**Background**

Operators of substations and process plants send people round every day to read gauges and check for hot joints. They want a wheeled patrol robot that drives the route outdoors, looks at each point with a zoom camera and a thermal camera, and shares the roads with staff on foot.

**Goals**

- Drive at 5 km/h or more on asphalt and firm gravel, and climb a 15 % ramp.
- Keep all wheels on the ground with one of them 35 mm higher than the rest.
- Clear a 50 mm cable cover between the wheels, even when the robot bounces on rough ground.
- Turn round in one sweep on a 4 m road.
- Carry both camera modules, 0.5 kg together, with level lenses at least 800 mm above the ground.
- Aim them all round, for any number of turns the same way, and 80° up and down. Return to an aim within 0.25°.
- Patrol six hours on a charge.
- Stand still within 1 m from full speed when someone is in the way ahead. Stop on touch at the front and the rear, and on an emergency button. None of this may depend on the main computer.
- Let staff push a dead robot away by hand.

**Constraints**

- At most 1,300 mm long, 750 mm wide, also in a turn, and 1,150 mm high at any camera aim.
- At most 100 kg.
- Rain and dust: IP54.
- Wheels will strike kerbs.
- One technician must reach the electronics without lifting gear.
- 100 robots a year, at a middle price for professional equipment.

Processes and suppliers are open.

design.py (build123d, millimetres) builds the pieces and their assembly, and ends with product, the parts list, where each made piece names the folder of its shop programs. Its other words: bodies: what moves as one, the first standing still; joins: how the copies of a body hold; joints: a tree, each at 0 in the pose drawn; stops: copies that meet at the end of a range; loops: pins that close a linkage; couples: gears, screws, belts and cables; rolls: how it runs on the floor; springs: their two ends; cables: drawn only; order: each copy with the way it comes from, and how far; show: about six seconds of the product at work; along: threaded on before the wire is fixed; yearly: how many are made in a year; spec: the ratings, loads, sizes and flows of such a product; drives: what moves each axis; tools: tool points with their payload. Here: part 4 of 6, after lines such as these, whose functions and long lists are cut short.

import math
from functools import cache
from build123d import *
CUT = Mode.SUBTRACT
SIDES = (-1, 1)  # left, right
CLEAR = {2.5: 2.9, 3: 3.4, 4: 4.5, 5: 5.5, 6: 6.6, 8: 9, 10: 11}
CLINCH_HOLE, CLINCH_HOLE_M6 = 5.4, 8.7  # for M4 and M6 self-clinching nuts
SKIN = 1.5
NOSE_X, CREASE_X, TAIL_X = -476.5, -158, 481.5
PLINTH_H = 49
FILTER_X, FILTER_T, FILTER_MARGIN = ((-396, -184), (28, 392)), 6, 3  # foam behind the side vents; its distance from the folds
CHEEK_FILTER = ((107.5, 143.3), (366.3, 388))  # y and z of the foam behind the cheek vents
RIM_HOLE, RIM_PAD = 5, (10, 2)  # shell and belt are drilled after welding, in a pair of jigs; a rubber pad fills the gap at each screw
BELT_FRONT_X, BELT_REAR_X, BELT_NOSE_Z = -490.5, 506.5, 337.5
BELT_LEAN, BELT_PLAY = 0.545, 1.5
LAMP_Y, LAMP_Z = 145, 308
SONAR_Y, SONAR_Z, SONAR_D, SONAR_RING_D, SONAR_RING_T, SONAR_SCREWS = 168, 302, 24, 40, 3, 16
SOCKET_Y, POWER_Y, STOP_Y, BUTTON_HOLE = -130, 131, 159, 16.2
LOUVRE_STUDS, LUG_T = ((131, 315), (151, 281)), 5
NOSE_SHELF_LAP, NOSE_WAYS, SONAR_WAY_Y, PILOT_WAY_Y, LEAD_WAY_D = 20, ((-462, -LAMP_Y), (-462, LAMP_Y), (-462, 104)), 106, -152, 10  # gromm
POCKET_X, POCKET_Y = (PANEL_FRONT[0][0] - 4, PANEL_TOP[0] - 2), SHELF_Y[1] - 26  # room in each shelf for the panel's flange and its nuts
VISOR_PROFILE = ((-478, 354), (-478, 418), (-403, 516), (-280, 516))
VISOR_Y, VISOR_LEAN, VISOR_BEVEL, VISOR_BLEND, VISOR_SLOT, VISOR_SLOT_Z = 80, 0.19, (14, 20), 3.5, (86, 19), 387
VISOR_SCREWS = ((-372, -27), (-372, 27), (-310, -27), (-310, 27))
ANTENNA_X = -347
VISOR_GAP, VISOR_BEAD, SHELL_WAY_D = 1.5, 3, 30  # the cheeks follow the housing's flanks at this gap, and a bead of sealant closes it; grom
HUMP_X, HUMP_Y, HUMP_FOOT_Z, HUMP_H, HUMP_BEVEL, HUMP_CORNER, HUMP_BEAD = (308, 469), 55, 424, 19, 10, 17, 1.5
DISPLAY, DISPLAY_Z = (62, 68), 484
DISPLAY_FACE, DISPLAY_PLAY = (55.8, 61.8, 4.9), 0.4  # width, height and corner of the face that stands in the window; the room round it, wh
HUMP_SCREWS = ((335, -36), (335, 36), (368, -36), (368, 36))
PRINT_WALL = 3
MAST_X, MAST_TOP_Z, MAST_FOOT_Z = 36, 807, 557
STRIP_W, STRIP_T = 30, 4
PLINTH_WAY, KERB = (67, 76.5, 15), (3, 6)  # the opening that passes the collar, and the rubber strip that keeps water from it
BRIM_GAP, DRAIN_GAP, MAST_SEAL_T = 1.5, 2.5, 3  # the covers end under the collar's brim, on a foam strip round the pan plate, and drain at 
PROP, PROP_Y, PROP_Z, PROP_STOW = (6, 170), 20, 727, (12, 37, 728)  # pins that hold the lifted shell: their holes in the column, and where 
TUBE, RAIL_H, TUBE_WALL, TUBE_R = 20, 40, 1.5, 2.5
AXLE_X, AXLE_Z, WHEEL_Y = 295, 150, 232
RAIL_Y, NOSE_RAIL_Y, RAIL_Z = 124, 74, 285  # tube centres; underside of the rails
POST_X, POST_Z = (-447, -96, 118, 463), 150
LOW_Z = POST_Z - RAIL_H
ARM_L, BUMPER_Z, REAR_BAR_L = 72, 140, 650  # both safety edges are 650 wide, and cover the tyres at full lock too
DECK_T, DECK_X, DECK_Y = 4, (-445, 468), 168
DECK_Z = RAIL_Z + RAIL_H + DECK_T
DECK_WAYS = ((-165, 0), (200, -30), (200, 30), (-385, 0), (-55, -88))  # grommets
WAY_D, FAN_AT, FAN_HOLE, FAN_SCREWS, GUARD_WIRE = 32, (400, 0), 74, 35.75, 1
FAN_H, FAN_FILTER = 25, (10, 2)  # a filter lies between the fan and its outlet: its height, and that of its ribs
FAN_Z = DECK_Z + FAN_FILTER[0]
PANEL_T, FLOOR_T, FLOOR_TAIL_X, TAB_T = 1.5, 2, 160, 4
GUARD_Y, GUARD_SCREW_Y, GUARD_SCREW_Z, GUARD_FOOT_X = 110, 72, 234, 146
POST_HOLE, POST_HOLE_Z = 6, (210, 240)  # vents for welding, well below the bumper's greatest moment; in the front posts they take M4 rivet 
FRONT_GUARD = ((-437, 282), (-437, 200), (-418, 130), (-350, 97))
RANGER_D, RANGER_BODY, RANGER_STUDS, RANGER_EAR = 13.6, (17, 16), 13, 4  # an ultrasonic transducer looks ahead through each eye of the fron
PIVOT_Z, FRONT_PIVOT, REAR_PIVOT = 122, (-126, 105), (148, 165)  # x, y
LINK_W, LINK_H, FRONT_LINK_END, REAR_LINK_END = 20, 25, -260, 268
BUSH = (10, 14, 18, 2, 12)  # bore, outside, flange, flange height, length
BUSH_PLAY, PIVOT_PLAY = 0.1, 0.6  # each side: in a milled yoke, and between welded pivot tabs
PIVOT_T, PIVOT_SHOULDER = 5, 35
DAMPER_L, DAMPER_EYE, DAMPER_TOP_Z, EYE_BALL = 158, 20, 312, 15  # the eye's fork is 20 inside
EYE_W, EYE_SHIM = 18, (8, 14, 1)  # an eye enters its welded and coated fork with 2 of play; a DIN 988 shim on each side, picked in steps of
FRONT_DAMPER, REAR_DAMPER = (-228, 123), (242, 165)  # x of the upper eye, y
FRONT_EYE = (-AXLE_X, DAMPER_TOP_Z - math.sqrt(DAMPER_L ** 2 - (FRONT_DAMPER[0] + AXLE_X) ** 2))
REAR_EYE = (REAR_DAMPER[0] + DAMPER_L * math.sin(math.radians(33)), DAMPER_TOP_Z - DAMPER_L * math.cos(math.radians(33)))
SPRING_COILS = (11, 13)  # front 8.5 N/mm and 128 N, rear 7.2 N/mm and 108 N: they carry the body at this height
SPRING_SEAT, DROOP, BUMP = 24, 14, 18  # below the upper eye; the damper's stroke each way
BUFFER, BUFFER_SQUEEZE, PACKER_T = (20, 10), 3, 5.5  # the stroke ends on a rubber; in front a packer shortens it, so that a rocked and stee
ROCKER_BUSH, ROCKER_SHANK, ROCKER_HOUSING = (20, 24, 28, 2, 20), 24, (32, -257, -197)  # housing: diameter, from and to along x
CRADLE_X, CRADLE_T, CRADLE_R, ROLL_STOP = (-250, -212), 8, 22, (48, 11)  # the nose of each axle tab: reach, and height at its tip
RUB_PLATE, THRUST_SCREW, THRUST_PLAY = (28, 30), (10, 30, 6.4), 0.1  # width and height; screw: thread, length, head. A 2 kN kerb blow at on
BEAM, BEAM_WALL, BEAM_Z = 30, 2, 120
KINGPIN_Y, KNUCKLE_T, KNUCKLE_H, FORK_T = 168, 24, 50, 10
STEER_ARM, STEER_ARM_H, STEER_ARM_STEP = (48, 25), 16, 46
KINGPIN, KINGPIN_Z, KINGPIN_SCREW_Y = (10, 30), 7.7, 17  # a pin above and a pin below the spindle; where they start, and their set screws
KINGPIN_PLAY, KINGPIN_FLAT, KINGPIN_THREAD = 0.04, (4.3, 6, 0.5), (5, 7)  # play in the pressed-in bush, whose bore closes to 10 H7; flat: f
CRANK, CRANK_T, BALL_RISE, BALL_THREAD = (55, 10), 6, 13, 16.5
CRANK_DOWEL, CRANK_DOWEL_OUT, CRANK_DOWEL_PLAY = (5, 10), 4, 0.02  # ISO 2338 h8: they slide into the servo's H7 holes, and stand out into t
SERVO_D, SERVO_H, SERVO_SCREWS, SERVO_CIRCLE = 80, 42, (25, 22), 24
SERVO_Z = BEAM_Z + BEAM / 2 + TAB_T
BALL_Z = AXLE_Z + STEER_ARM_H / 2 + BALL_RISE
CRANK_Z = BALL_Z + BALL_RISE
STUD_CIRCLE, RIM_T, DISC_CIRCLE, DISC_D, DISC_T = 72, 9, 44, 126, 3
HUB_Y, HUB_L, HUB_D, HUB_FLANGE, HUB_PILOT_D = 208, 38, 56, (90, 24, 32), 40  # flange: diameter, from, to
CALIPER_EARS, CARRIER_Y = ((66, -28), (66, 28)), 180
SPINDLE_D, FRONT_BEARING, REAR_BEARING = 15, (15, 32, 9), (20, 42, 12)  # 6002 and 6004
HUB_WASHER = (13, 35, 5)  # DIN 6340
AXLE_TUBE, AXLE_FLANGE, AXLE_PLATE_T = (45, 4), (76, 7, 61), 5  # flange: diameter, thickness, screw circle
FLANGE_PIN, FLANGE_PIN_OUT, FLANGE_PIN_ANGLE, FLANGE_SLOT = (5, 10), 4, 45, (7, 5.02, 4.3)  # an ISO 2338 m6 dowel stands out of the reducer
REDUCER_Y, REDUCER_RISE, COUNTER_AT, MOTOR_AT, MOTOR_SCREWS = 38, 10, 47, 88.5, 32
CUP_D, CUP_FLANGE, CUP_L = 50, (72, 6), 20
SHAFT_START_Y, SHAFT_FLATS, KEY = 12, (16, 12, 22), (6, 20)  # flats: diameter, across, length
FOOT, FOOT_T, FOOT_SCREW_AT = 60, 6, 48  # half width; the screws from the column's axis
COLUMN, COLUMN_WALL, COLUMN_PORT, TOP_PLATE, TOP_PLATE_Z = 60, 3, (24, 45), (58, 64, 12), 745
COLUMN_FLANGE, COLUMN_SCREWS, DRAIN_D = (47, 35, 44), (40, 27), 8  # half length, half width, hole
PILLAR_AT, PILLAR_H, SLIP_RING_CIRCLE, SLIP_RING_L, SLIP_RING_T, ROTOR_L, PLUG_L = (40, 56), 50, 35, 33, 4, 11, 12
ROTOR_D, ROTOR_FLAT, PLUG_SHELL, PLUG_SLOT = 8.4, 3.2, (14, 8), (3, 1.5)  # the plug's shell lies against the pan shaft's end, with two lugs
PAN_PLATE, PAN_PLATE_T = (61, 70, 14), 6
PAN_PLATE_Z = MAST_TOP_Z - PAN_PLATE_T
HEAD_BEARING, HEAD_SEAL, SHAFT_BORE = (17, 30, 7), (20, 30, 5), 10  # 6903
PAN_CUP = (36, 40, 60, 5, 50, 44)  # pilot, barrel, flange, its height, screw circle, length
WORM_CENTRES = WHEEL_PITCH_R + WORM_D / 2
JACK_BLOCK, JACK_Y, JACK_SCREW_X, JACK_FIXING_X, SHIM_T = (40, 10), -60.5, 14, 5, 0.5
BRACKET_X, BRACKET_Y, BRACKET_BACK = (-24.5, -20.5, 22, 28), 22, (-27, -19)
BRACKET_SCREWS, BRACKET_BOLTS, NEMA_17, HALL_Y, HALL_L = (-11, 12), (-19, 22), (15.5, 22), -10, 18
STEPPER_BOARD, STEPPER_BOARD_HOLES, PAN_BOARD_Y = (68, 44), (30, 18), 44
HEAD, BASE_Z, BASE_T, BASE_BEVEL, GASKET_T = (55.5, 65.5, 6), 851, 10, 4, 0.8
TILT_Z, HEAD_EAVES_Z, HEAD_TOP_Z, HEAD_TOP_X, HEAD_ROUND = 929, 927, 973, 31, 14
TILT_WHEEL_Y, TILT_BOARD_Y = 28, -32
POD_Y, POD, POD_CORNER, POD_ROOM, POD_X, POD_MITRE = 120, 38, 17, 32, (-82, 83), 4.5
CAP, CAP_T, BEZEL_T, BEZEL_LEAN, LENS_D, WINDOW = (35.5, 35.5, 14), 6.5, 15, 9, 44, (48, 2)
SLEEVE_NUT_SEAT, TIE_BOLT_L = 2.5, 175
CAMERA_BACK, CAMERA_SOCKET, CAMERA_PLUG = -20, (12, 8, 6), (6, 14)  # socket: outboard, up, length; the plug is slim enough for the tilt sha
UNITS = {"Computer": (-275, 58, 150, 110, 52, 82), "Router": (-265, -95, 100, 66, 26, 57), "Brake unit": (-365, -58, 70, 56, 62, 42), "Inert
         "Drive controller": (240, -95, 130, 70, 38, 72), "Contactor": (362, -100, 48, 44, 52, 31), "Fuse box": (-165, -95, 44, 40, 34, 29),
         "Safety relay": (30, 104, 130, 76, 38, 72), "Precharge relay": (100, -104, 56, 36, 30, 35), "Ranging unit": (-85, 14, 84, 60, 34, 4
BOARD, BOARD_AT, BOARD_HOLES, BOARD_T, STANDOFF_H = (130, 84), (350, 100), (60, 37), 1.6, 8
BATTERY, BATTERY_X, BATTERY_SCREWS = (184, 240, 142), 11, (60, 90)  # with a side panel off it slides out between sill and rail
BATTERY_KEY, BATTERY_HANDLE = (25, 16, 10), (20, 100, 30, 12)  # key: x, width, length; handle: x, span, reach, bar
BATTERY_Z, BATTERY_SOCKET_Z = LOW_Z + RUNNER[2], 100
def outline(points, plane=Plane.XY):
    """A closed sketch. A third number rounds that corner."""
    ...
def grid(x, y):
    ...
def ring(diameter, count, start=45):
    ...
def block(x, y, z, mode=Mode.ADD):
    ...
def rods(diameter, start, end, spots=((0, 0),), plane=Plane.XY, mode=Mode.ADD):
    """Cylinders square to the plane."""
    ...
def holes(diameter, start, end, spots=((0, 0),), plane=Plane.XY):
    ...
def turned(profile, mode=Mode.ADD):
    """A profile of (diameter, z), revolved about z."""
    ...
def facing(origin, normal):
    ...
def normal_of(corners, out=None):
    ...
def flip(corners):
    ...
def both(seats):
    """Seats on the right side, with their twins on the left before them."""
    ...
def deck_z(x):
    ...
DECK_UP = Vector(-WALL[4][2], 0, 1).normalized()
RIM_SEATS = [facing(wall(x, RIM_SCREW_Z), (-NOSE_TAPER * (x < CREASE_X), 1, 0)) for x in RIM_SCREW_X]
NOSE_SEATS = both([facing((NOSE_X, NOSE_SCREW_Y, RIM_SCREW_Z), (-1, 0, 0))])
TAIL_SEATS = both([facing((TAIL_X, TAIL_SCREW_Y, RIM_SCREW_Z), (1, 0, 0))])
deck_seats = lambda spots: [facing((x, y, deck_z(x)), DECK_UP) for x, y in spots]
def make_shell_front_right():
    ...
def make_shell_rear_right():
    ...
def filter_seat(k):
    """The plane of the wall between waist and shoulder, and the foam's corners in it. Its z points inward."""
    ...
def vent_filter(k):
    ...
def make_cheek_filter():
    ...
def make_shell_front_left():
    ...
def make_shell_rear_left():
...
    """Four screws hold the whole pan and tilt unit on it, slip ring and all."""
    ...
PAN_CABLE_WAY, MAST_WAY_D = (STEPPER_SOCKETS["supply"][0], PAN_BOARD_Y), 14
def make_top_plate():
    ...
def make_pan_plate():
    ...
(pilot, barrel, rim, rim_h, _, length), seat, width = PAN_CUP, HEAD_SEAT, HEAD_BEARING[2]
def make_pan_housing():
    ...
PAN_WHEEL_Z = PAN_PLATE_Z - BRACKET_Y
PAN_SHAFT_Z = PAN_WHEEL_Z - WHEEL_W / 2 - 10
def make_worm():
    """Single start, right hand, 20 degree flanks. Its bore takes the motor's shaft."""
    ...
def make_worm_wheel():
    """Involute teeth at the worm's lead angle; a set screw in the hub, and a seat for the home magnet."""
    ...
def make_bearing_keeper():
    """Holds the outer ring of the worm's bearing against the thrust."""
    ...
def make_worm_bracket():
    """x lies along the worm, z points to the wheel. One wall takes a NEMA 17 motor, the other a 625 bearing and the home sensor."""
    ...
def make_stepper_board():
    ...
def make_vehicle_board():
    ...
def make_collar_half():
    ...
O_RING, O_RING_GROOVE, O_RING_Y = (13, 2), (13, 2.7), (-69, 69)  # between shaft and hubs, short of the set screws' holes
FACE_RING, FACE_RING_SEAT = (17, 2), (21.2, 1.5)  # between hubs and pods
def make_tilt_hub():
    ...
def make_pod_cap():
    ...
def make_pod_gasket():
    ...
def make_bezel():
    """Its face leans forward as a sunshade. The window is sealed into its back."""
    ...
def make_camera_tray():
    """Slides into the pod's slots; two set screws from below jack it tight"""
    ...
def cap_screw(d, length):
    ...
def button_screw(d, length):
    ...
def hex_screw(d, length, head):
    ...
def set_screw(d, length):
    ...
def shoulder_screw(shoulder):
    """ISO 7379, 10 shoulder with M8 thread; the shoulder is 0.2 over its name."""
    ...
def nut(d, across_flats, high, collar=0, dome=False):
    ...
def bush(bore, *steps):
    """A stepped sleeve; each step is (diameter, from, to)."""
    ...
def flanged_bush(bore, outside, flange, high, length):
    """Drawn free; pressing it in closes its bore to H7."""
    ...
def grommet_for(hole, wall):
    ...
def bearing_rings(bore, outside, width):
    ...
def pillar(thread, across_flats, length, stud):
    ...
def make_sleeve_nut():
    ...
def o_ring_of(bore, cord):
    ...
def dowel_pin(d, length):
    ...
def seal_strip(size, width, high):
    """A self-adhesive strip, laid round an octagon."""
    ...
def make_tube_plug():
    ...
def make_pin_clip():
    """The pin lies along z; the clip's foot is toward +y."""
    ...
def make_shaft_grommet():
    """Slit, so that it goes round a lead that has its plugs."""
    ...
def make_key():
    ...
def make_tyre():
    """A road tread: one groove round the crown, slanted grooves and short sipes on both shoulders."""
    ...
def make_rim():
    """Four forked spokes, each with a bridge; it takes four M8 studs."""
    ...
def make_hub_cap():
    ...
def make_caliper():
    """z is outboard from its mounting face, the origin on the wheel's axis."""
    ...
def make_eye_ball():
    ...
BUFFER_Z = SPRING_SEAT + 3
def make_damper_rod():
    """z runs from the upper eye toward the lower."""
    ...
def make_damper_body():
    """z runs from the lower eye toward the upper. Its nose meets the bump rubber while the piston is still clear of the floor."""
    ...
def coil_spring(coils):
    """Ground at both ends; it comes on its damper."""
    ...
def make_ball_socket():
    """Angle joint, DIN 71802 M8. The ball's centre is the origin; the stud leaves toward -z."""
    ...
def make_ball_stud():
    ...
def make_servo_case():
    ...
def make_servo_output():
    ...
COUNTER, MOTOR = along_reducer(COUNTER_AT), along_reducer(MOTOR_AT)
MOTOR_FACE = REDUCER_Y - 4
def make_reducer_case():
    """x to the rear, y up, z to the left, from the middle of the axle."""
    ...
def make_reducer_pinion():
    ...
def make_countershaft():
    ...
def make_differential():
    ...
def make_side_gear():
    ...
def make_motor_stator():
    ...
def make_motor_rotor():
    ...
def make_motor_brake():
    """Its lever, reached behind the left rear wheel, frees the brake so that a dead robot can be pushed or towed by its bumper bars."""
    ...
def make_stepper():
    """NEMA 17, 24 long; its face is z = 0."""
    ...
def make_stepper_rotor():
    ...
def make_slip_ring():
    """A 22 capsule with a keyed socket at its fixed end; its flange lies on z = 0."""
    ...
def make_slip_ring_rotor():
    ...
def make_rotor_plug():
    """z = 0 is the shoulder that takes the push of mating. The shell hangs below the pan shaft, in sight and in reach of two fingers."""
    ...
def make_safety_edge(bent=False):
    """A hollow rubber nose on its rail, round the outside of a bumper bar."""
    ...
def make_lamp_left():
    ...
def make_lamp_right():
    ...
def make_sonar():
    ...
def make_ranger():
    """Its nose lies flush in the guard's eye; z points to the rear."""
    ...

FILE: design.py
def make_charge_socket():
    with BuildPart() as piece:
        extrude(outline([(*p, 3) for p in grid(12, 12)]), 2)
        turned([(0, -18), (16, -18), (16, 2), (19, 2), (19, 15), (16, 15), (16, 6), (0, 6)])
        rods(2, 6, 13, ring(8, 3))
        rods(3.6, 2, 3, grid(9, 9))
    return piece.part


def make_depth_camera():
    with BuildPart() as piece:
        with BuildSketch():
            SlotOverall(VISOR_SLOT[0] - 0.2, VISOR_SLOT[1] - 0.2)
        extrude(amount=-8)
        block((-46, 46), (-12, 12), (-26, -8))
        with BuildSketch():  # the case's rim stands round the glass
            SlotOverall(VISOR_SLOT[0] - 0.2, VISOR_SLOT[1] - 0.2)
            SlotOverall(VISOR_SLOT[0] - 3.6, VISOR_SLOT[1] - 3.6, mode=CUT)
        extrude(amount=1.6)
        chamfer(piece.edges().group_by(Axis.Z)[-1], 0.5)
        lenses = [(-33, 0), (-8, 0), (8, 0), (33, 0)]
        holes(9, -0.6, 0, lenses)
        holes(4, -1.2, 0, lenses)
    return piece.part


def make_antenna():
    with BuildPart() as piece:
        extrude(outline([(*p, 3) for p in grid(21, 21)]), 3)
        turned([(0, -11), (12, -11), (12, 3), (32, 3), (22, 33, 2), (0, 33)])
    return piece.part


def make_display():
    with BuildPart() as piece:
        extrude(outline([(*p, DISPLAY_FACE[2]) for p in grid(DISPLAY_FACE[0] / 2, DISPLAY_FACE[1] / 2)]), -5)
        extrude(outline([(*p, 8) for p in grid(DISPLAY[0] / 2 + 1, DISPLAY[1] / 2 + 1)], Plane.XY.offset(-5)), -5)
    return piece.part


def make_battery():
    length, width, high = BATTERY
    with BuildPart() as piece:
        extrude(outline([(*p, 8) for p in grid(length / 2, width / 2)]), high)
        holes(5, 0, 10, grid(*BATTERY_SCREWS))
        (key_x, key_w, key_l), (x, span, reach, bar) = BATTERY_KEY, BATTERY_HANDLE
        block((key_x - key_w / 2 - 1, key_x + key_w / 2 + 1), (width / 2 - key_l - 1, width / 2), (0, TAB_T + 1), CUT)
        for grow, mode in ((bar, Mode.ADD), (0, CUT)):  # pull handle
            ends, face = (x - span / 2 - grow, x + span / 2 + grow), -width / 2
            extrude(outline([(ends[0], face), (ends[0], face - reach - grow, 6 + grow), (ends[1], face - reach - grow, 6 + grow), (ends[1], face)], Plane.XY.offset(high / 2)), bar / 2, both=True, mode=mode)
        with Locations((DECK_WAYS[4][0] - BATTERY_X, -width / 2 - 4, BATTERY_SOCKET_Z)):
            Box(32, 8, 24)  # keyed sockets for load and charger, facing the left side panel
    return piece.part


def make_fan():
    with BuildPart() as piece:
        extrude(outline([(*p, 4) for p in grid(40, 40)]), FAN_H)
        holes(76, 0, FAN_H)
        rods(32, 0, 22)
        for way in (((-39, 39), (-2, 2)), ((-2, 2), (-39, 39))):
            block(*way, (0, 3))
        with PolarLocations(25, 7), Locations((0, 0, 13)):
            Box(22, 18, 1.2, rotation=(40, 0, 0))
        holes(CLEAR[4], 0, FAN_H, grid(FAN_SCREWS, FAN_SCREWS))
    return piece.part


def make_filter_frame():
    high, ribs = FAN_FILTER
    with BuildPart() as piece:
        extrude(outline([(*p, 4) for p in grid(40, 40)]), high)
        holes(76, 0, high)
        for way in (((-39, 39), (-1, 1)), ((-1, 1), (-39, 39))):
            block(*way, (0, ribs))
        holes(CLEAR[4], 0, high, grid(FAN_SCREWS, FAN_SCREWS))
    return piece.part


def make_fan_guard():
    with BuildPart() as piece:
        with BuildSketch():
            for radius in range(38, 5, -8):
                Circle(radius + GUARD_WIRE / 2)
                Circle(radius - GUARD_WIRE / 2, mode=CUT)
            for angle in (-45, 45):
                Rectangle(2 * math.sqrt(2) * FAN_SCREWS, GUARD_WIRE, rotation=angle)
        extrude(amount=GUARD_WIRE)
        rods(8, 0, GUARD_WIRE, grid(FAN_SCREWS, FAN_SCREWS))
        holes(CLEAR[4], 0, GUARD_WIRE, grid(FAN_SCREWS, FAN_SCREWS))
    return piece.part


def deck_unit(name, finned=False):
    """A cased unit with two ears, and a strip of keyed sockets on top."""
    _, _, length, width, high, half = UNITS[name]
    with BuildPart() as piece:
        extrude(outline([(*p, 3) for p in grid(length / 2, width / 2)]), high - 6)
        block((-half - 6, half + 6), (-10, 10), (0, 3))
        holes(CLEAR[4], 0, 3, [(-half, 0), (half, 0)])
        block((4 - length / 2, length / 2 - 4), (-7, 7), (high - 6, high))
        for y in range(12, width // 2 - 1, 6) if finned else ():
            for s in SIDES:
                block((3 - length / 2, length / 2 - 3), (s * y, s * (y + 2)), (high - 6, high))
    return piece.part


# ---------------------------------------------------------------- Places

X, Y, Z = Vector(1, 0, 0), Vector(0, 1, 0), Vector(0, 0, 1)
TO_LEFT, OVER = Rot(90, 0, 0), Rot(180, 0, 0)  # z turned to the left; z turned down
CORNERS = [(x, s) for x in (-AXLE_X, AXLE_X) for s in SIDES]  # front left, front right, rear left, rear right
at = lambda x, y, z, axis=Z: facing((x, y, z), axis).location
lengthwise = lambda x, y, z: Pos(x, y, z) * Plane.YZ.location
upright = lambda s: Rot(0, 0, 90 + 90 * s) * TO_LEFT  # z outboard, y up
on_axle = lambda x, s, y: Pos(x, s * y, AXLE_Z) * Rot(-90 * s, 0, 0)
on_seat = lambda seat, offset=0: seat.offset(offset).location
spots = lambda place, points, z=0, turn=Rot(): [place * Pos(u, v, z) * turn for u, v in points]
DAMPERS = [(Vector(top_x, s * y, DAMPER_TOP_Z), Vector(eye[0], s * y, eye[1])) for (top_x, y), eye in ((FRONT_DAMPER, FRONT_EYE), (REAR_DAMPER, REAR_EYE)) for s in SIDES]
toward = lambda a, b: Plane(a, x_dir=Y.cross((b - a).normalized()), z_dir=b - a).location
PIVOTS = [(x, s * y, s) for x, y in (FRONT_PIVOT, REAR_PIVOT) for s in SIDES]
PIVOT_HALF = LINK_W / 2 + BUSH[3] + PIVOT_PLAY
TIE_RODS = [(Vector(-AXLE_X - CRANK[0], s * CRANK[1], BALL_Z), Vector(-AXLE_X - STEER_ARM[0], s * (KINGPIN_Y + STEER_ARM[1]), BALL_Z)) for s in SIDES]
ROD_L = 150
socket = lambda a, b, up: Plane(a, x_dir=b - a, z_dir=(0, 0, up)).location
REDUCER = Pos(AXLE_X, 0, AXLE_Z) * TO_LEFT
DRIVE_MOTOR = REDUCER * Pos(*MOTOR, MOTOR_FACE)
FRONT_BAR_X, REAR_BAR_X = POST_X[0] + TUBE / 2 - ARM_L - TUBE / 2, POST_X[3] - TUBE / 2 + ARM_L + TUBE / 2
MAST, PORT_Z = Pos(MAST_X, 0, 0), DECK_Z + FOOT_T + COLUMN_PORT[1]
WORM_DRIVES = [Pos(MAST_X, -WORM_CENTRES, PAN_WHEEL_Z) * Rot(-90, 0, 0), Pos(MAST_X, TILT_WHEEL_Y, TILT_Z - WORM_CENTRES)]  # pan, tilt
WORMS = [place * Plane((0, 0, 0), x_dir=Z, z_dir=X).location for place in WORM_DRIVES]
STEPPERS = [place * Pos(0, 0, BRACKET_X[0]) * Rot(0, 0, turn) for place, turn in zip(WORMS, (0, 90))]
WHEELS = [place * Pos(0, 0, WORM_CENTRES) * TO_LEFT for place in WORM_DRIVES]
on_tilt = lambda s, y: Pos(MAST_X, s * y, TILT_Z) * upright(-s) * OVER  # z outboard, y down
PODS = [lengthwise(MAST_X, s * POD_Y, TILT_Z) for s in SIDES]
STEPPER_BOARDS = [Pos(MAST_X, PAN_BOARD_Y, PAN_PLATE_Z - STANDOFF_H) * OVER, Pos(MAST_X, TILT_BOARD_Y, BASE_Z + BASE_T + STANDOFF_H)]
VEHICLE_BOARD = Pos(*BOARD_AT, DECK_Z + STANDOFF_H)
BOARD_POSTS = [*spots(VEHICLE_BOARD, grid(*BOARD_HOLES)), *[p for place in STEPPER_BOARDS for p in spots(place, grid(*STEPPER_BOARD_HOLES))]]
forward = lambda x, y, z: Plane((x, y, z), x_dir=-Y, z_dir=-X).location
on_deck = lambda name: Pos(*UNITS[name][:2], DECK_Z)
BUTTON_SEATS = [ledge_seat(y) for y in (SOCKET_Y, POWER_Y, STOP_Y)]
HOUSING_SEATS = deck_seats([*VISOR_SCREWS, *HUMP_SCREWS])
JACK = Plane((MAST_X, JACK_Y, PAN_PLATE_Z - JACK_BLOCK[1] / 2), x_dir=-Z, z_dir=X).location
PROPS = [MAST * Pos(s * PROP_STOW[0], -PROP_STOW[1], PROP_STOW[2]) for s in SIDES]
LEAD_WAYS = [*spots(Pos(0, 0, DECK_Z), NOSE_WAYS), *spots(BULKHEAD.location, BULKHEAD_WAYS)]
on_rocker = lambda x, way=X: at(x, 0, BEAM_Z, way)
RUB_X, RANGER_X = BEAM / 2 - AXLE_X, FRONT_GUARD[0][0] + FLOOR_T


def turned_over(plane, thickness):
    """Where a flat piece that lies on this plane of the right side lies on the left."""
    origin, x_dir, z_dir = flip([tuple(v) for v in (plane.offset(thickness).origin, plane.x_dir, -plane.z_dir)])
    return Plane(origin, x_dir=x_dir, z_dir=z_dir).location


SHELL_SEATS = [*both(RIM_SEATS), *NOSE_SEATS, *TAIL_SEATS]

if __name__ == "__main__":
    side_rail, nose_rail, cross_rail, post, bumper_arm = make_side_rail(), make_nose_rail(), make_cross_rail(), make_post(), make_bumper_arm()
    side_wall, bay_wall, pivot_tab, damper_tab, axle_tab = make_side_wall(), make_bay_wall(), make_pivot_tab(), make_damper_tab(), make_axle_tab()
    front_link, rear_link, yoke, knuckle, spindle = make_front_link(), make_rear_link(), make_yoke(), make_knuckle(), make_spindle()
    knuckle_spacer, hub_spacer, seal_sleeve, front_hub, rear_hub = make_knuckle_spacer(), make_hub_spacer(), make_seal_sleeve(), make_front_hub(), make_rear_hub()
    axle_tube, axle_flange, axle_plate, carrier_plate, bearing_cup, half_shaft = make_axle_tube(), make_axle_flange(), make_axle_plate(), make_carrier_plate(), make_bearing_cup(), make_half_shaft()
    disc, caliper, rim, tyre, hub_cap, key, side_gear = make_brake_disc(), make_caliper(), make_rim(), make_tyre(), make_hub_cap(), make_key(), make_side_gear()
    damper_rod, damper_body, ball_socket, ball_stud = make_damper_rod(), make_damper_body(), make_ball_socket(), make_ball_stud()
    (front_spring, spring), eye_shim = map(coil_spring, SPRING_COILS), bush(EYE_SHIM[0] + 0.1, (EYE_SHIM[1], 0, EYE_SHIM[2]))
    shelf, cheek_fillet, mast_strip, sonar, sonar_ring, collar_half = make_shelf(), make_cheek_fillet(), make_mast_strip(), make_sonar(), make_sonar_ring(), make_collar_half()
    worm_bracket, worm, worm_wheel, stepper, stepper_rotor, stepper_board = make_worm_bracket(), make_worm(), make_worm_wheel(), make_stepper(), make_stepper_rotor(), make_stepper_board()
    tilt_hub, pod_cap, pod_gasket, bezel, tray = make_tilt_hub(), make_pod_cap(), make_pod_gasket(), make_bezel(), make_camera_tray()
    bronze_bush, rocker_bush, pivot_screw, kingpin, dowel = flanged_bush(*BUSH), flanged_bush(*ROCKER_BUSH), shoulder_screw(PIVOT_SHOULDER), make_kingpin(), dowel_pin(*FLANGE_PIN)
    cradle_plate, nut_spacer, eye_ball, buffer, packer = make_cradle_plate(), make_nut_spacer(), make_eye_ball(), bush(8, (BUFFER[0], 0, BUFFER[1])), bush(8.1, (BUFFER[0], 0, PACKER_T))
    cheek_filter, rim_pad, lead_grommet, tube_plug = make_cheek_filter(), bush(RIM_HOLE, (RIM_PAD[0], 0, RIM_PAD[1])), grommet_for(LEAD_WAY_D, SKIN), make_tube_plug()
    prop_pin, pin_clip, face_ring = bush(0, (PROP[0], -PROP[1], 0), (2 * PROP[0], 0, 5)), make_pin_clip(), o_ring_of(*FACE_RING)
    front_rings, rear_rings, head_rings, worm_rings = bearing_rings(*FRONT_BEARING), bearing_rings(*REAR_BEARING), bearing_rings(*HEAD_BEARING), bearing_rings(5, 16, 5)
    axle_seal, head_seal, grommet = bush(25, (35.2, 0, 5)), bush(HEAD_SEAL[0], (HEAD_SEAL[1] + 0.2, 0.5, HEAD_SEAL[2])), grommet_for(WAY_D, DECK_T)
    m3_nut, m5_nut, m8_nut, m12_nut, dome_nut = nut(3, 5.5, 2.4, 1.6), nut(5, 8, 4.7, 1.5), nut(8, 13, 6.8, 2.4), nut(12, 18, 10.8, 3.6), nut(8, 13, 6.4, 9.6, dome=True)
    jam_nut, lamp_nut, button_nut, washer = nut(8, 13, 4), nut(10, 16, 5), nut(16, 19, 3), bush(HUB_WASHER[0], (HUB_WASHER[1], 0, HUB_WASHER[2]))
    m4_washer, foot_nut, shaft_grommet = bush(4.3, (9, 0, 0.8)), bush(6, (CLINCH_HOLE_M6, -0.9, 0), (11, 0, 4)), make_shaft_grommet()
    clinch_nut, insert, stud, tie_rod = bush(4, (CLINCH_HOLE, -0.9, 0), (7.9, 0, 2)), bush(4, (5, -6, 0)), bush(0, (3, 0, 12)), bush(0, (8, -ROD_L, 0))
    long_pillar, board_pillar, window, magnet, home_sensor = pillar(4, 7, PILLAR_H, 6), pillar(3, 5, STANDOFF_H, 5), bush(0, (WINDOW[0], 0, WINDOW[1])), bush(0, (4, 0, 2)), bush(0, (5, 0, HALL_L))
    rivet_nut, home_nut, o_ring, keeper = bush(4, (POST_HOLE, -10, 0)), nut(5, 8, 2.5), o_ring_of(*O_RING), make_bearing_keeper()
    tie_bolt, sleeve_nut, battery_runner, plinth_lip = bush(0, (3, -TIE_BOLT_L, 0)), make_sleeve_nut(), make_battery_runner(), make_plinth_lip()
    m3_set, m4_set, m4_long_set, m5_set, m5_long_set = set_screw(3, 4), set_screw(4, 12), set_screw(4, 16), set_screw(5, 6), set_screw(5, 10)
    rub_plate, thrust_screw, thrust_nut, pocket_wall = make_rub_plate(), hex_screw(*THRUST_SCREW), nut(THRUST_SCREW[0], 16, 5), make_pocket_wall()
    crank_dowel, camera_plug, ranger, shell_grommet, cheek_sill = dowel_pin(*CRANK_DOWEL), dowel_pin(*CAMERA_PLUG), make_ranger(), grommet_for(SHELL_WAY_D, SKIN), make_cheek_sill()
    filters = [(filter_seat(k)[0], vent_filter(k)) for k in (0, 1)]
    fillet_plane = Plane(CHEEK_FILLET[0], z_dir=normal_of(CHEEK_FILLET, (-1, -1, 1)))

    assembly = Compound(children=[
        Pos(0, 0, DECK_Z - DECK_T) * make_deck(),  # Deck-1
        *[lengthwise(POST_X[1] - TUBE / 2, s * RAIL_Y, RAIL_Z + RAIL_H / 2) * side_rail for s in SIDES],  # Side rail
        *[lengthwise(POST_X[0] - TUBE / 2, s * NOSE_RAIL_Y, RAIL_Z + RAIL_H / 2) * nose_rail for s in SIDES],  # Nose rail
        *[Pos(x, RAIL_Y - TUBE / 2, RAIL_Z + RAIL_H / 2) * TO_LEFT * cross_rail for x in POST_X[1:]],  # Cross rail
        *[Pos(x, s * (RAIL_Y if k else NOSE_RAIL_Y), POST_Z) * Rot(0, 0, 180 * (x > 0)) * post for k, x in enumerate(POST_X) for s in SIDES],  # Post
        Pos(POST_X[1], RAIL_Y + TUBE / 2, LOW_Z + RAIL_H / 2) * TO_LEFT * make_front_sleeper(),  # Front sleeper-1
        Pos(POST_X[2], REAR_PIVOT[1] + TUBE, LOW_Z + RAIL_H / 2) * TO_LEFT * make_rear_sleeper(),  # Rear sleeper-1
        *[lengthwise(x, s * y, BUMPER_Z) * bumper_arm for x, y in ((FRONT_BAR_X + TUBE / 2, NOSE_RAIL_Y), (POST_X[3] - TUBE / 2, RAIL_Y)) for s in SIDES],  # Bumper arm
        Pos(FRONT_BAR_X, 0, BUMPER_Z) * make_front_bar(),  # Front bar-1
        Pos(REAR_BAR_X, REAR_BAR_L / 2, BUMPER_Z) * TO_LEFT * make_rear_bar(),  # Rear bar-1
        Pos(FRONT_BAR_X, 0, BUMPER_Z) * make_safety_edge(bent=True),  # Front safety edge-1
        Pos(REAR_BAR_X, REAR_BAR_L / 2, BUMPER_Z) * TO_LEFT * make_safety_edge(),  # Rear safety edge-1
        *[p * tube_plug for p in (*[Pos(FRONT_BAR_X, 0, BUMPER_Z) * turn * front_bar_path()[1].location for turn in (Pos(), OVER)], *[at(REAR_BAR_X, s * REAR_BAR_L / 2, BUMPER_Z, Y * -s) for s in SIDES])],  # Tube plug
        Pos() * make_floor(),  # Floor-1
        *[Pos(BATTERY_X + s * BATTERY_SCREWS[0], 0, LOW_Z) * battery_runner for s in SIDES],  # Battery runner
        Pos(BATTERY_X, 0, BATTERY_Z) * make_battery_stop(),  # Battery stop-1
        *[Pos(0, s * (RAIL_Y + TUBE / 2) + PANEL_T * (s > 0), 0) * TO_LEFT * side_wall for s in SIDES],  # Side wall
        *[lengthwise(x, 0, 0) * bay_wall for x in (POST_X[1] - TUBE / 2 - PANEL_T, POST_X[2] + TUBE / 2)],  # Bay wall
        lengthwise(POST_X[3] + TUBE / 2, 0, 0) * make_rear_wall(),  # Rear wall-1
        Pos() * make_nose_box(),  # Nose box-1
        Pos() * make_front_guard(),  # Front guard-1
        *[at(RANGER_X, s * RANGER_Y, RANGER_Z, X) * ranger for s in SIDES],  # Ranger
        *[at(RANGER_X - FLOOR_T, y, z, X) * stud for y, z in RANGER_SPOTS],  # Ranger stud
        *[at(RANGER_X + RANGER_EAR, y, z, X) * m3_nut for y, z in RANGER_SPOTS],  # Ranger nut
        Pos() * make_rear_guard(),  # Rear guard-1
        *[at(GUARD_X + FLOOR_T, s * GUARD_SCREW_Y, GUARD_SCREW_Z, X) * button_screw(4, 8) for s in SIDES],  # Guard screw
        *[at(x, y, LOW_Z - 2 * FLOOR_T, -Z) * button_screw(4, 8) for x, y in GUARD_FEET],  # Guard screw
        *[at(FRONT_GUARD[0][0] + FLOOR_T, y, z, X) * button_screw(4, 12) for y, z in FRONT_GUARD_SCREWS],  # Front guard screw
        *[at(FRONT_GUARD[0][0], y, z, X) * rivet_nut for y, z in FRONT_GUARD_SCREWS],  # Rivet nut
        *[Pos(x, y + dy, PIVOT_Z) * TO_LEFT * Rot(0, 0, math.copysign(90, x)) * pivot_tab for x, y, s in PIVOTS for dy in (-PIVOT_HALF, PIVOT_HALF + PIVOT_T)],  # Pivot tab
        *[Pos(top + Y * dy) * TO_LEFT * damper_tab for top, _ in DAMPERS for dy in (-DAMPER_EYE / 2, DAMPER_EYE / 2 + TAB_T)],  # Damper tab
        *[Pos(x, y, DECK_Z - DECK_T) * grommet for x, y in DECK_WAYS],  # Grommet

        *[at(x, y + e * LINK_W / 2, PIVOT_Z, Y * e) * bronze_bush for x, y, s in PIVOTS for e in (-1, 1)],  # Link bush
        *[at(x, y + s * (PIVOT_HALF + PIVOT_T), PIVOT_Z, Y * s) * pivot_screw for x, y, s in PIVOTS],  # Pivot screw
        *[at(x, y - s * (PIVOT_HALF + PIVOT_T), PIVOT_Z, Y * -s) * m8_nut for x, y, s in PIVOTS],  # Pivot nut
        *[toward(top, eye) * damper_rod for top, eye in DAMPERS],  # Damper rod
        *[toward(eye, top) * damper_body for top, eye in DAMPERS],  # Damper body
        *[toward(top, eye) * Pos(0, 0, SPRING_SEAT) * front_spring for top, eye in DAMPERS[:2]],  # Front spring
        *[toward(top, eye) * Pos(0, 0, SPRING_SEAT) * spring for top, eye in DAMPERS[2:]],  # Spring
        *[toward(top, eye) * Pos(0, 0, BUFFER_Z + PACKER_T * (top.X < 0)) * buffer for top, eye in DAMPERS],  # Bump rubber
        *[toward(top, eye) * Pos(0, 0, BUFFER_Z) * packer for top, eye in DAMPERS[:2]],  # Packer
        *[at(*end, Y) * eye_ball for ends in DAMPERS for end in ends],  # Eye ball
        *[at(*(end + Y * s * EYE_W / 2), Y * s) * eye_shim for ends in DAMPERS for end in ends for s in SIDES],  # Eye shim
        *[at(*(top + Y * s * (DAMPER_EYE / 2 + TAB_T)), Y * s) * cap_screw(8, 40) for (top, _), (_, s) in zip(DAMPERS, CORNERS)],  # Damper screw
        *[at(REAR_EYE[0], s * CARRIER_Y, REAR_EYE[1], Y * s) * cap_screw(8, 40) for s in SIDES],  # Damper screw

        *[at(*(top - Y * s * (DAMPER_EYE / 2 + TAB_T)), Y * -s) * m8_nut for (top, _), (_, s) in zip(DAMPERS, CORNERS)],  # Damper nut
        *[at(REAR_EYE[0], s * (CARRIER_Y - DAMPER_EYE - 2 * AXLE_PLATE_T), REAR_EYE[1], Y * -s) * m8_nut for s in SIDES],  # Damper nut
        *[at(FRONT_EYE[0], s * (FRONT_DAMPER[1] - DAMPER_EYE / 2 - TAB_T), FRONT_EYE[1], Y * -s) * cap_screw(8, 35) for s in SIDES],  # Yoke screw

        *[Pos(x, y, PIVOT_Z) * Rot(0, 0, 180) * Plane.YZ.location * front_link for x, y, s in PIVOTS[:2]],  # Front link
        *[lengthwise(x, 0, BEAM_Z) * cradle_plate for x in CRADLE_X],  # Cradle plate
        *[at(RUB_X + TAB_T + THRUST_PLAY + THRUST_SCREW[2], y, PIVOT_Z, -X) * thrust_screw for x, y, s in PIVOTS[:2]],  # Thrust screw
        *[at(FRONT_LINK_END, y, PIVOT_Z, -X) * thrust_nut for x, y, s in PIVOTS[:2]],  # Thrust nut
        on_rocker(ROCKER_HOUSING[1]) * make_rocker_housing(),  # Rocker housing-1
        *[on_rocker(x, X * e) * rocker_bush for x, e in zip(ROCKER_HOUSING[1:], (-1, 1))],  # Rocker bush
        on_rocker(ROCKER_START_X) * make_rocker_pin(),  # Rocker pin-1
        on_rocker(ROCKER_NUT_X) * washer,  # Rocker washer-1
        on_rocker(ROCKER_NUT_X + HUB_WASHER[2]) * m12_nut,  # Rocker nut-1
        Pos(-AXLE_X, BEAM_L / 2, BEAM_Z) * TO_LEFT * make_axle_beam(),  # Axle beam-1
        *[lengthwise(RUB_X, y, BEAM_Z) * rub_plate for x, y, s in PIVOTS[:2]],  # Rub plate
        *[Pos(-AXLE_X, s * KINGPIN_Y, AXLE_Z) * upright(s) * yoke for s in SIDES],  # Yoke
        *[Pos(FRONT_EYE[0], s * (FRONT_DAMPER[1] - DAMPER_EYE / 2) + TAB_T * (s < 0), FRONT_EYE[1]) * TO_LEFT * axle_tab for s in SIDES],  # Axle tab
        Pos(-AXLE_X, 0, SERVO_Z - TAB_T) * make_servo_plate(),  # Servo plate-1
        Pos(-AXLE_X, 0, SERVO_Z) * make_servo_case(),  # Steering servo-1
        Pos(-AXLE_X, 0, SERVO_Z) * make_servo_output(),  # Servo output-1
        *[p * cap_screw(5, 12) for p in spots(Pos(-AXLE_X, 0, SERVO_Z - TAB_T), grid(*SERVO_SCREWS), turn=OVER)],  # Servo screw
        Pos(-AXLE_X, 0, CRANK_Z) * make_crank(),  # Crank-1
        *[p * cap_screw(4, 12) for p in spots(Pos(-AXLE_X, 0, CRANK_Z + CRANK_T), ring(SERVO_CIRCLE, 4))],  # Crank screw
        *[p * crank_dowel for p in spots(Pos(-AXLE_X, 0, CRANK_Z + CRANK_DOWEL_OUT - CRANK_DOWEL[1]), CRANK_DOWELS)],  # Crank dowel
        *[p * ball_socket for a, b in TIE_RODS for p in (socket(a, b, -1), socket(b, a, 1))],  # Ball socket
        *[p * ball_stud for a, b in TIE_RODS for p in (socket(a, b, -1), socket(b, a, 1))],  # Ball stud
        *[socket(a, b, -1) * Pos(0, 0, -BALL_RISE - CRANK_T) * OVER * m8_nut for a, b in TIE_RODS],  # Ball nut
        *[at(*((a + b) / 2 + (b - a).normalized() * ROD_L / 2), b - a) * tie_rod for a, b in TIE_RODS],  # Tie rod
        *[p * Plane.YZ.offset(30).location * jam_nut for a, b in TIE_RODS for p in (socket(a, b, -1), socket(b, a, 1))],  # Jam nut
        *[at(-AXLE_X, s * KINGPIN_Y, AXLE_Z + e * YOKE_GAP, Z * -e) * bronze_bush for s in SIDES for e in (-1, 1)],  # Kingpin bush
        *[Plane((-AXLE_X, s * KINGPIN_Y, AXLE_Z + e * KINGPIN_Z), x_dir=Y * s, z_dir=Z * e).location * kingpin for s in SIDES for e in (-1, 1)],  # Kingpin
        *[at(-AXLE_X, s * (KINGPIN_Y + KINGPIN_FLAT[0] + 6), AXLE_Z + e * KINGPIN_SCREW_Y, Y * s) * m5_set for s in SIDES for e in (-1, 1)],  # Kingpin set screw
        *[on_axle(-AXLE_X, s, KINGPIN_Y) * knuckle for s in SIDES],  # Knuckle
        *[on_axle(-AXLE_X, s, SPINDLE_START_Y) * spindle for s in SIDES],  # Spindle
        *[on_axle(-AXLE_X, s, CARRIER_Y) * knuckle_spacer for s in SIDES],  # Knuckle spacer
        *[on_axle(-AXLE_X, s, HUB_Y + FRONT_BEARING[2]) * hub_spacer for s in SIDES],  # Hub spacer
        *[on_axle(-AXLE_X, s, y) * front_rings[0] for s in SIDES for y in (HUB_Y, NUT_Y - FRONT_BEARING[2])],  # Hub bearing inner
        *[on_axle(-AXLE_X, s, y) * front_rings[1] for s in SIDES for y in (HUB_Y, NUT_Y - FRONT_BEARING[2])],  # Hub bearing outer
        *[on_axle(-AXLE_X, s, HUB_Y) * front_hub for s in SIDES],  # Front hub
        *[on_axle(-AXLE_X, s, NUT_Y) * nut_spacer for s in SIDES],  # Nut spacer

        REDUCER * make_reducer_case(),  # Reducer case-1
        REDUCER * Pos(*MOTOR) * make_reducer_pinion(),  # Reducer pinion-1
        REDUCER * Pos(*COUNTER) * make_countershaft(),  # Countershaft-1
        REDUCER * make_differential(),  # Differential-1
        *[on_axle(AXLE_X, s, 0) * side_gear for s in SIDES],  # Side gear
        DRIVE_MOTOR * make_motor_stator(),  # Drive motor-1
        DRIVE_MOTOR * make_motor_rotor(),  # Drive rotor-1
        DRIVE_MOTOR * make_motor_brake(),  # Parking brake-1
        *[p * cap_screw(5, 14) for p in spots(DRIVE_MOTOR, grid(MOTOR_SCREWS, MOTOR_SCREWS), 6)],  # Motor screw
        *[on_axle(AXLE_X, s, REDUCER_Y) * axle_flange for s in SIDES],  # Axle flange
        *[on_axle(AXLE_X, s, REDUCER_Y + AXLE_FLANGE[1]) * axle_tube for s in SIDES],  # Axle tube
        *[Pos(AXLE_X, s * (REAR_PIVOT[1] - LINK_W / 2) + AXLE_PLATE_T * (s < 0), AXLE_Z) * TO_LEFT * axle_plate for s in SIDES],  # Axle plate
        *[Pos(AXLE_X, s * CARRIER_Y + AXLE_PLATE_T * (s < 0), AXLE_Z) * TO_LEFT * carrier_plate for s in SIDES],  # Carrier plate
        *[lengthwise(x, y, PIVOT_Z) * rear_link for x, y, s in PIVOTS[2:]],  # Rear link
        *[p * cap_screw(5, 16) for s in SIDES for p in spots(on_axle(AXLE_X, s, REDUCER_Y + AXLE_FLANGE[1]), FLANGE_SCREWS)],  # Flange screw
        *[p * dowel for s in SIDES for p in spots(on_axle(AXLE_X, s, REDUCER_Y + FLANGE_PIN_OUT - FLANGE_PIN[1]), FLANGE_DOWEL)],  # Flange dowel
        *[on_axle(AXLE_X, s, SHAFT_START_Y) * half_shaft for s in SIDES],  # Half shaft
        *[on_axle(AXLE_X, s, CARRIER_Y + 2) * rear_rings[0] for s in SIDES],  # Axle bearing inner
        *[on_axle(AXLE_X, s, CARRIER_Y + 2) * rear_rings[1] for s in SIDES],  # Axle bearing outer
        *[on_axle(AXLE_X, s, CARRIER_Y) * bearing_cup for s in SIDES],  # Bearing cup
        *[p * cap_screw(5, 12) for s in SIDES for p in spots(on_axle(AXLE_X, s, CARRIER_Y + CUP_FLANGE[1]), CUP_SCREWS)],  # Cup screw
        *[on_axle(AXLE_X, s, CARRIER_Y + CUP_L - 5) * axle_seal for s in SIDES],  # Axle seal
        *[on_axle(AXLE_X, s, CARRIER_Y + 2 + REAR_BEARING[2]) * seal_sleeve for s in SIDES],  # Seal sleeve
        *[on_axle(AXLE_X, s, SHAFT_START_Y + KEY_Z) * Pos(REAR_BEARING[0] / 2 - 3.5, 0, 0) * key for s in SIDES],  # Key
        *[on_axle(AXLE_X, s, HUB_Y) * rear_hub for s in SIDES],  # Rear hub
        *[on_axle(AXLE_X, s, NUT_Y) * washer for s in SIDES],  # Hub washer

        *[on_axle(x, s, NUT_Y + HUB_WASHER[2]) * m12_nut for x, s in CORNERS],  # Hub nut
        *[on_axle(x, s, HUB_Y - DISC_T) * disc for x, s in CORNERS],  # Brake disc
        *[p * button_screw(5, 12) for x, s in CORNERS for p in spots(on_axle(x, s, HUB_Y - DISC_T), ring(DISC_CIRCLE, 4), turn=OVER)],  # Disc screw
        *[on_axle(x, s, CARRIER_Y) * caliper for x, s in CORNERS],  # Caliper
        *[p * cap_screw(5, 16) for x, s in CORNERS for p in spots(on_axle(x, s, CARRIER_Y + 8), CALIPER_EARS)],  # Caliper screw
        *[p * cap_screw(8, 25) for x, s in CORNERS for p in spots(on_axle(x, s, HUB_Y + HUB_FLANGE[1]), ring(STUD_CIRCLE, 4), turn=OVER)],  # Wheel stud
        *[on_axle(x, s, WHEEL_Y) * rim for x, s in CORNERS],  # Rim
        *[Pos(x, s * WHEEL_Y, AXLE_Z) * TO_LEFT * tyre for x, s in CORNERS],  # Tyre
        *[p * dome_nut for x, s in CORNERS for p in spots(on_axle(x, s, HUB_Y + HUB_FLANGE[2] + RIM_T), ring(STUD_CIRCLE, 4))],  # Wheel nut
        *[on_axle(x, s, WHEEL_Y + 26) * hub_cap for x, s in CORNERS],  # Hub cap

        Pos(BATTERY_X, 0, BATTERY_Z) * make_battery(),  # Battery-1
        *[p * button_screw(5, 10) for p in spots(Pos(BATTERY_X, 0, BATTERY_Z - FLOOR_T), grid(*BATTERY_SCREWS), turn=OVER)],  # Battery screw
        on_deck("Computer") * deck_unit("Computer", finned=True),  # Computer-1
        on_deck("Router") * deck_unit("Router"),  # Router-1
        on_deck("Brake unit") * deck_unit("Brake unit"),  # Brake unit-1
        on_deck("Inertial unit") * deck_unit("Inertial unit"),  # Inertial unit-1
        on_deck("Drive controller") * deck_unit("Drive controller", finned=True),  # Drive controller-1
        on_deck("Contactor") * deck_unit("Contactor"),  # Contactor-1
        on_deck("Fuse box") * deck_unit("Fuse box"),  # Fuse box-1
        on_deck("Converter") * deck_unit("Converter", finned=True),  # Converter-1
        on_deck("Safety relay") * deck_unit("Safety relay"),  # Safety relay-1
        on_deck("Precharge relay") * deck_unit("Precharge relay"),  # Precharge relay-1
        on_deck("Ranging unit") * deck_unit("Ranging unit"),  # Ranging unit-1
        *[p * cap_screw(4, 8) for p in spots(Pos(), UNIT_SCREWS, DECK_Z + 3)],  # Unit screw
        Pos(*FAN_AT, DECK_Z) * make_filter_frame(),  # Filter frame-1
        Pos(*FAN_AT, DECK_Z) * bush(0, (76, FAN_FILTER[1], FAN_FILTER[0])),  # Filter mat-1
        Pos(*FAN_AT, FAN_Z) * make_fan(),  # Fan-1
        Pos(*FAN_AT, FAN_Z + FAN_H) * make_fan_guard(),  # Fan guard-1
        *[p * cap_screw(4, 40) for p in spots(Pos(), FAN_SPOTS, FAN_Z + FAN_H + GUARD_WIRE)],  # Fan screw
        VEHICLE_BOARD * make_vehicle_board(),  # Vehicle board-1
        *[place * stepper_board for place in STEPPER_BOARDS],  # Stepper board
        *[p * Pos(0, 0, -STANDOFF_H) * board_pillar for p in BOARD_POSTS],  # Board pillar
        *[p * Pos(0, 0, BOARD_T) * cap_screw(3, 6) for p in BOARD_POSTS],  # Board screw

        Pos() * make_belt_left(),  # Belt left-1
        Pos() * make_belt_right(),  # Belt right-1
        Pos() * make_belt_nose(),  # Belt nose-1
        Pos() * make_belt_tail(),  # Belt tail-1
        *[p * shelf for p in (Pos(0, 0, DECK_Z + SKIN) * OVER, Pos(0, 0, DECK_Z))],  # Shelf
        *[Pos(sum(POCKET_X) / 2, 0, 0) * Rot(0, 0, turn) * pocket_wall for turn in (180, 0)],  # Pocket wall
        Pos() * make_rim_seal(),  # Rim seal-1
        Pos(0, 0, DECK_Z) * make_nose_shelf(),  # Nose shelf-1
        BULKHEAD.location * make_bulkhead(),  # Bulkhead-1
        *[p * lead_grommet for p in LEAD_WAYS],  # Lead grommet
        *[on_seat(seat, -(BELT_PLAY + RIM_PAD[1]) / 2) * rim_pad for seat in SHELL_SEATS],  # Rim pad
        *[p * button_screw(4, 6) for p in spots(Pos(), SHELF_SCREWS, DECK_Z + SKIN)],  # Shelf screw
        *[on_seat(seat, -INSET) * OVER * clinch_nut for seat in SHELL_SEATS],  # Clinch nut
        *[on_seat(seat, -SKIN) * OVER * clinch_nut for seat in both(LEDGE_SEATS)],  # Clinch nut
        *[on_seat(seat, -FLOOR_T) * OVER * clinch_nut for seat in both(SILL_SEATS)],  # Clinch nut
        *[at(x, y, LOW_Z) * clinch_nut for x, y in GUARD_FEET],  # Clinch nut
        *[at(GUARD_X - FLOOR_T, s * GUARD_SCREW_Y, GUARD_SCREW_Z, -X) * clinch_nut for s in SIDES],  # Clinch nut
        Pos() * make_louvre(),  # Louvre-1
        *[on_seat(seat, SKIN) * OVER * stud for seat in LOUVRE_SEATS],  # Louvre stud
        *[on_seat(seat, -LUG_T) * OVER * m3_nut for seat in LOUVRE_SEATS],  # Louvre nut
        forward(BELT_FRONT_X - SKIN, -LAMP_Y, LAMP_Z) * make_lamp_left(),  # Lamp left-1
        forward(BELT_FRONT_X - SKIN, LAMP_Y, LAMP_Z) * make_lamp_right(),  # Lamp right-1
        *[on_seat(seat) * OVER * lamp_nut for seat in LAMP_SEATS],  # Lamp nut
        *[on_seat(seat) * sonar for seat in SONAR_SEATS],  # Sonar
        *[on_seat(seat, SKIN) * sonar_ring for seat in SONAR_SEATS],  # Sonar ring
        *[on_seat(seat, SKIN + SONAR_RING_T) * button_screw(2.5, 10) for seat in SONAR_SCREW_SEATS],  # Sonar screw
        on_seat(BUTTON_SEATS[0], SKIN) * make_charge_socket(),  # Charge socket-1
        on_seat(BUTTON_SEATS[1], SKIN) * bush(0, (16, -18, 0), (19, 0, 1.5), (12, 1.5, 2.5)),  # Power button-1
        on_seat(BUTTON_SEATS[2], SKIN) * revolved([(0, -18), (16, -18), (16, 0), (18, 0), (18, 2), (12, 2), (12, 6), (19, 6), (19, 13, 3), (0, 14)]),  # Stop button-1
        *[on_seat(seat) * OVER * button_nut for seat in BUTTON_SEATS],  # Button nut
        Pos() * make_side_panel_left(),  # Side panel left-1
        Pos() * make_side_panel_right(),  # Side panel right-1
        Pos() * make_trim_left(),  # Trim left-1
        Pos() * make_trim_right(),  # Trim right-1
        *[on_seat(seat, SKIN) * button_screw(4, 8) for seat in [*both(LEDGE_SEATS), *both(SILL_SEATS)]],  # Panel screw

        Pos() * make_shell_front_left(),  # Shell front left-1
        Pos() * make_shell_front_right(),  # Shell front right-1
        Pos() * make_shell_rear_left(),  # Shell rear left-1
        Pos() * make_shell_rear_right(),  # Shell rear right-1
        Pos() * make_shell_nose(),  # Shell nose-1
        Pos() * make_shell_tail(),  # Shell tail-1
        *[p * cheek_fillet for p in (turned_over(fillet_plane, SKIN) * fillet_plane.location.inverse(), Pos())],  # Cheek fillet
        *[p * cheek_sill for p in (Pos(0, 0, CHEEK[0][2] + SKIN) * OVER, Pos(0, 0, CHEEK[0][2]))],  # Cheek sill
        *[on_seat(seat) * shell_grommet for seat in SHELL_WAYS],  # Shell grommet
        *[p * filters[0][1] for p in (turned_over(filters[0][0], FILTER_T), filters[0][0].location)],  # Front filter
        *[p * filters[1][1] for p in (turned_over(filters[1][0], FILTER_T), filters[1][0].location)],  # Rear filter
        *[lengthwise(NOSE_X, s * sum(CHEEK_FILTER[0]) / 2, 0) * cheek_filter for s in SIDES],  # Cheek filter
        Pos() * make_plinth(),  # Plinth-1
        on_seat(facing((MAST_X, 0, deck_z(MAST_X) + PLINTH_H), DECK_UP), SKIN) * seal_strip(PLINTH_WAY, *KERB),  # Kerb-1
        *[on_seat(seat, SKIN) * button_screw(4, 8) for seat in SHELL_SEATS],  # Shell screw
        Pos() * make_sensor_housing(),  # Sensor housing-1
        Pos() * make_housing_seal(),  # Housing seal-1
        Pos() * make_display_seal(),  # Display seal-1
        Pos() * make_display_housing(),  # Display housing-1
        *[on_seat(seat, SKIN) * OVER * insert for seat in HOUSING_SEATS],  # Insert
        *[on_seat(seat) * OVER * button_screw(4, 8) for seat in HOUSING_SEATS],  # Housing screw
        forward(VISOR_PROFILE[0][0] + 1, 0, VISOR_SLOT_Z) * make_depth_camera(),  # Depth camera-1
        Pos(ANTENNA_X, 0, VISOR_PROFILE[2][1]) * make_antenna(),  # Antenna-1
        at(ANTENNA_X, 0, VISOR_PROFILE[2][1] - PRINT_WALL, -Z) * nut(12, 18, 6),  # Antenna nut-1
        lengthwise(HUMP_X[1] - 3, 0, DISPLAY_Z) * make_display(),  # Display-1
        *[on_seat(seat, -STRIP_T - play) * plinth_lip for seat, play in zip(LIP_SEATS, (0, 1))],  # Plinth lip
        Pos() * make_mast_front(),  # Mast front-1
        *[on_seat(seat, SKIN) * OVER * stud for seat in LIP_STUD_SEATS],  # Mast stud
        *[on_seat(seat, -STRIP_T) * OVER * m3_nut for seat in LIP_STUD_SEATS],  # Mast nut
        Pos() * make_mast_rear(),  # Mast rear-1
        *[p * mast_strip for p in (on_seat(both(MAST_SEATS)[0], -STRIP_T), on_seat(MAST_SEATS[0]) * OVER)],  # Mast strip
        *[on_seat(seat, SKIN) * button_screw(4, 6) for seat in both(MAST_SEATS)],  # Mast screw

        MAST * Pos(0, 0, DECK_Z) * make_mast_foot(),  # Mast foot-1
        *[p * cap_screw(6, 16) for p in spots(Pos(), FOOT_SCREWS, DECK_Z + FOOT_T)],  # Foot screw
        *[p * foot_nut for p in spots(Pos(), FOOT_SCREWS, DECK_Z - DECK_T, OVER)],  # Foot nut
        at(MAST_X, COLUMN / 2 - COLUMN_WALL, PORT_Z, Y) * grommet_for(COLUMN_PORT[0], COLUMN_WALL),  # Column grommet-1
        MAST * Pos(0, 0, DECK_Z + FOOT_T) * make_column(),  # Column-1
        *[p * pin_clip for p in PROPS],  # Pin clip
        *[p * prop_pin for p in PROPS],  # Prop pin
        MAST * Pos(0, 0, TOP_PLATE_Z - FOOT_T) * make_column_flange(),  # Column flange-1
        *[p * cap_screw(4, 12) for p in spots(MAST, grid(*COLUMN_SCREWS), TOP_PLATE_Z - FOOT_T, OVER)],  # Column screw
        MAST * Pos(0, 0, TOP_PLATE_Z) * make_top_plate(),  # Top plate-1
        MAST * Pos(0, 0, TOP_PLATE_Z + FOOT_T) * make_slip_ring(),  # Slip ring-1
        MAST * Pos(0, 0, TOP_PLATE_Z + FOOT_T) * make_slip_ring_rotor(),  # Slip ring rotor-1
        MAST * Pos(0, 0, PAN_SHAFT_Z) * make_rotor_plug(),  # Rotor plug-1
        MAST * Pos(0, 0, PAN_SHAFT_Z) * bush(ROTOR_D - 0.2, (SHAFT_BORE + 0.2, 0, PLUG_L)),  # Rotor sleeve-1
        MAST * Pos(*PAN_CABLE_WAY, TOP_PLATE_Z) * grommet_for(MAST_WAY_D, FOOT_T),  # Mast grommet-1
        *[p * cap_screw(3, 10) for p in spots(MAST, ring(SLIP_RING_CIRCLE, 3, 90), TOP_PLATE_Z, OVER)],  # Slip ring screw
        *[p * long_pillar for p in spots(MAST, grid(*PILLAR_AT), PAN_PLATE_Z, OVER)],  # Pillar

        *[p * cap_screw(4, 12) for p in spots(MAST, grid(*PILLAR_AT), TOP_PLATE_Z, OVER)],  # Pillar screw
        MAST * Pos(0, 0, PAN_PLATE_Z) * make_pan_plate(),  # Pan plate-1
        MAST * Pos(0, 0, PAN_PLATE_Z) * seal_strip(PAN_PLATE, MAST_SEAL_T, PAN_PLATE_T),  # Mast seal-1
        MAST * Pos(0, 0, PAN_PLATE_Z) * make_pan_housing(),  # Pan housing-1
        *[p * cap_screw(4, 10) for p in spots(MAST, ring(PAN_CUP[4], 4, 0), MAST_TOP_Z + PAN_CUP[3])],  # Pan housing screw
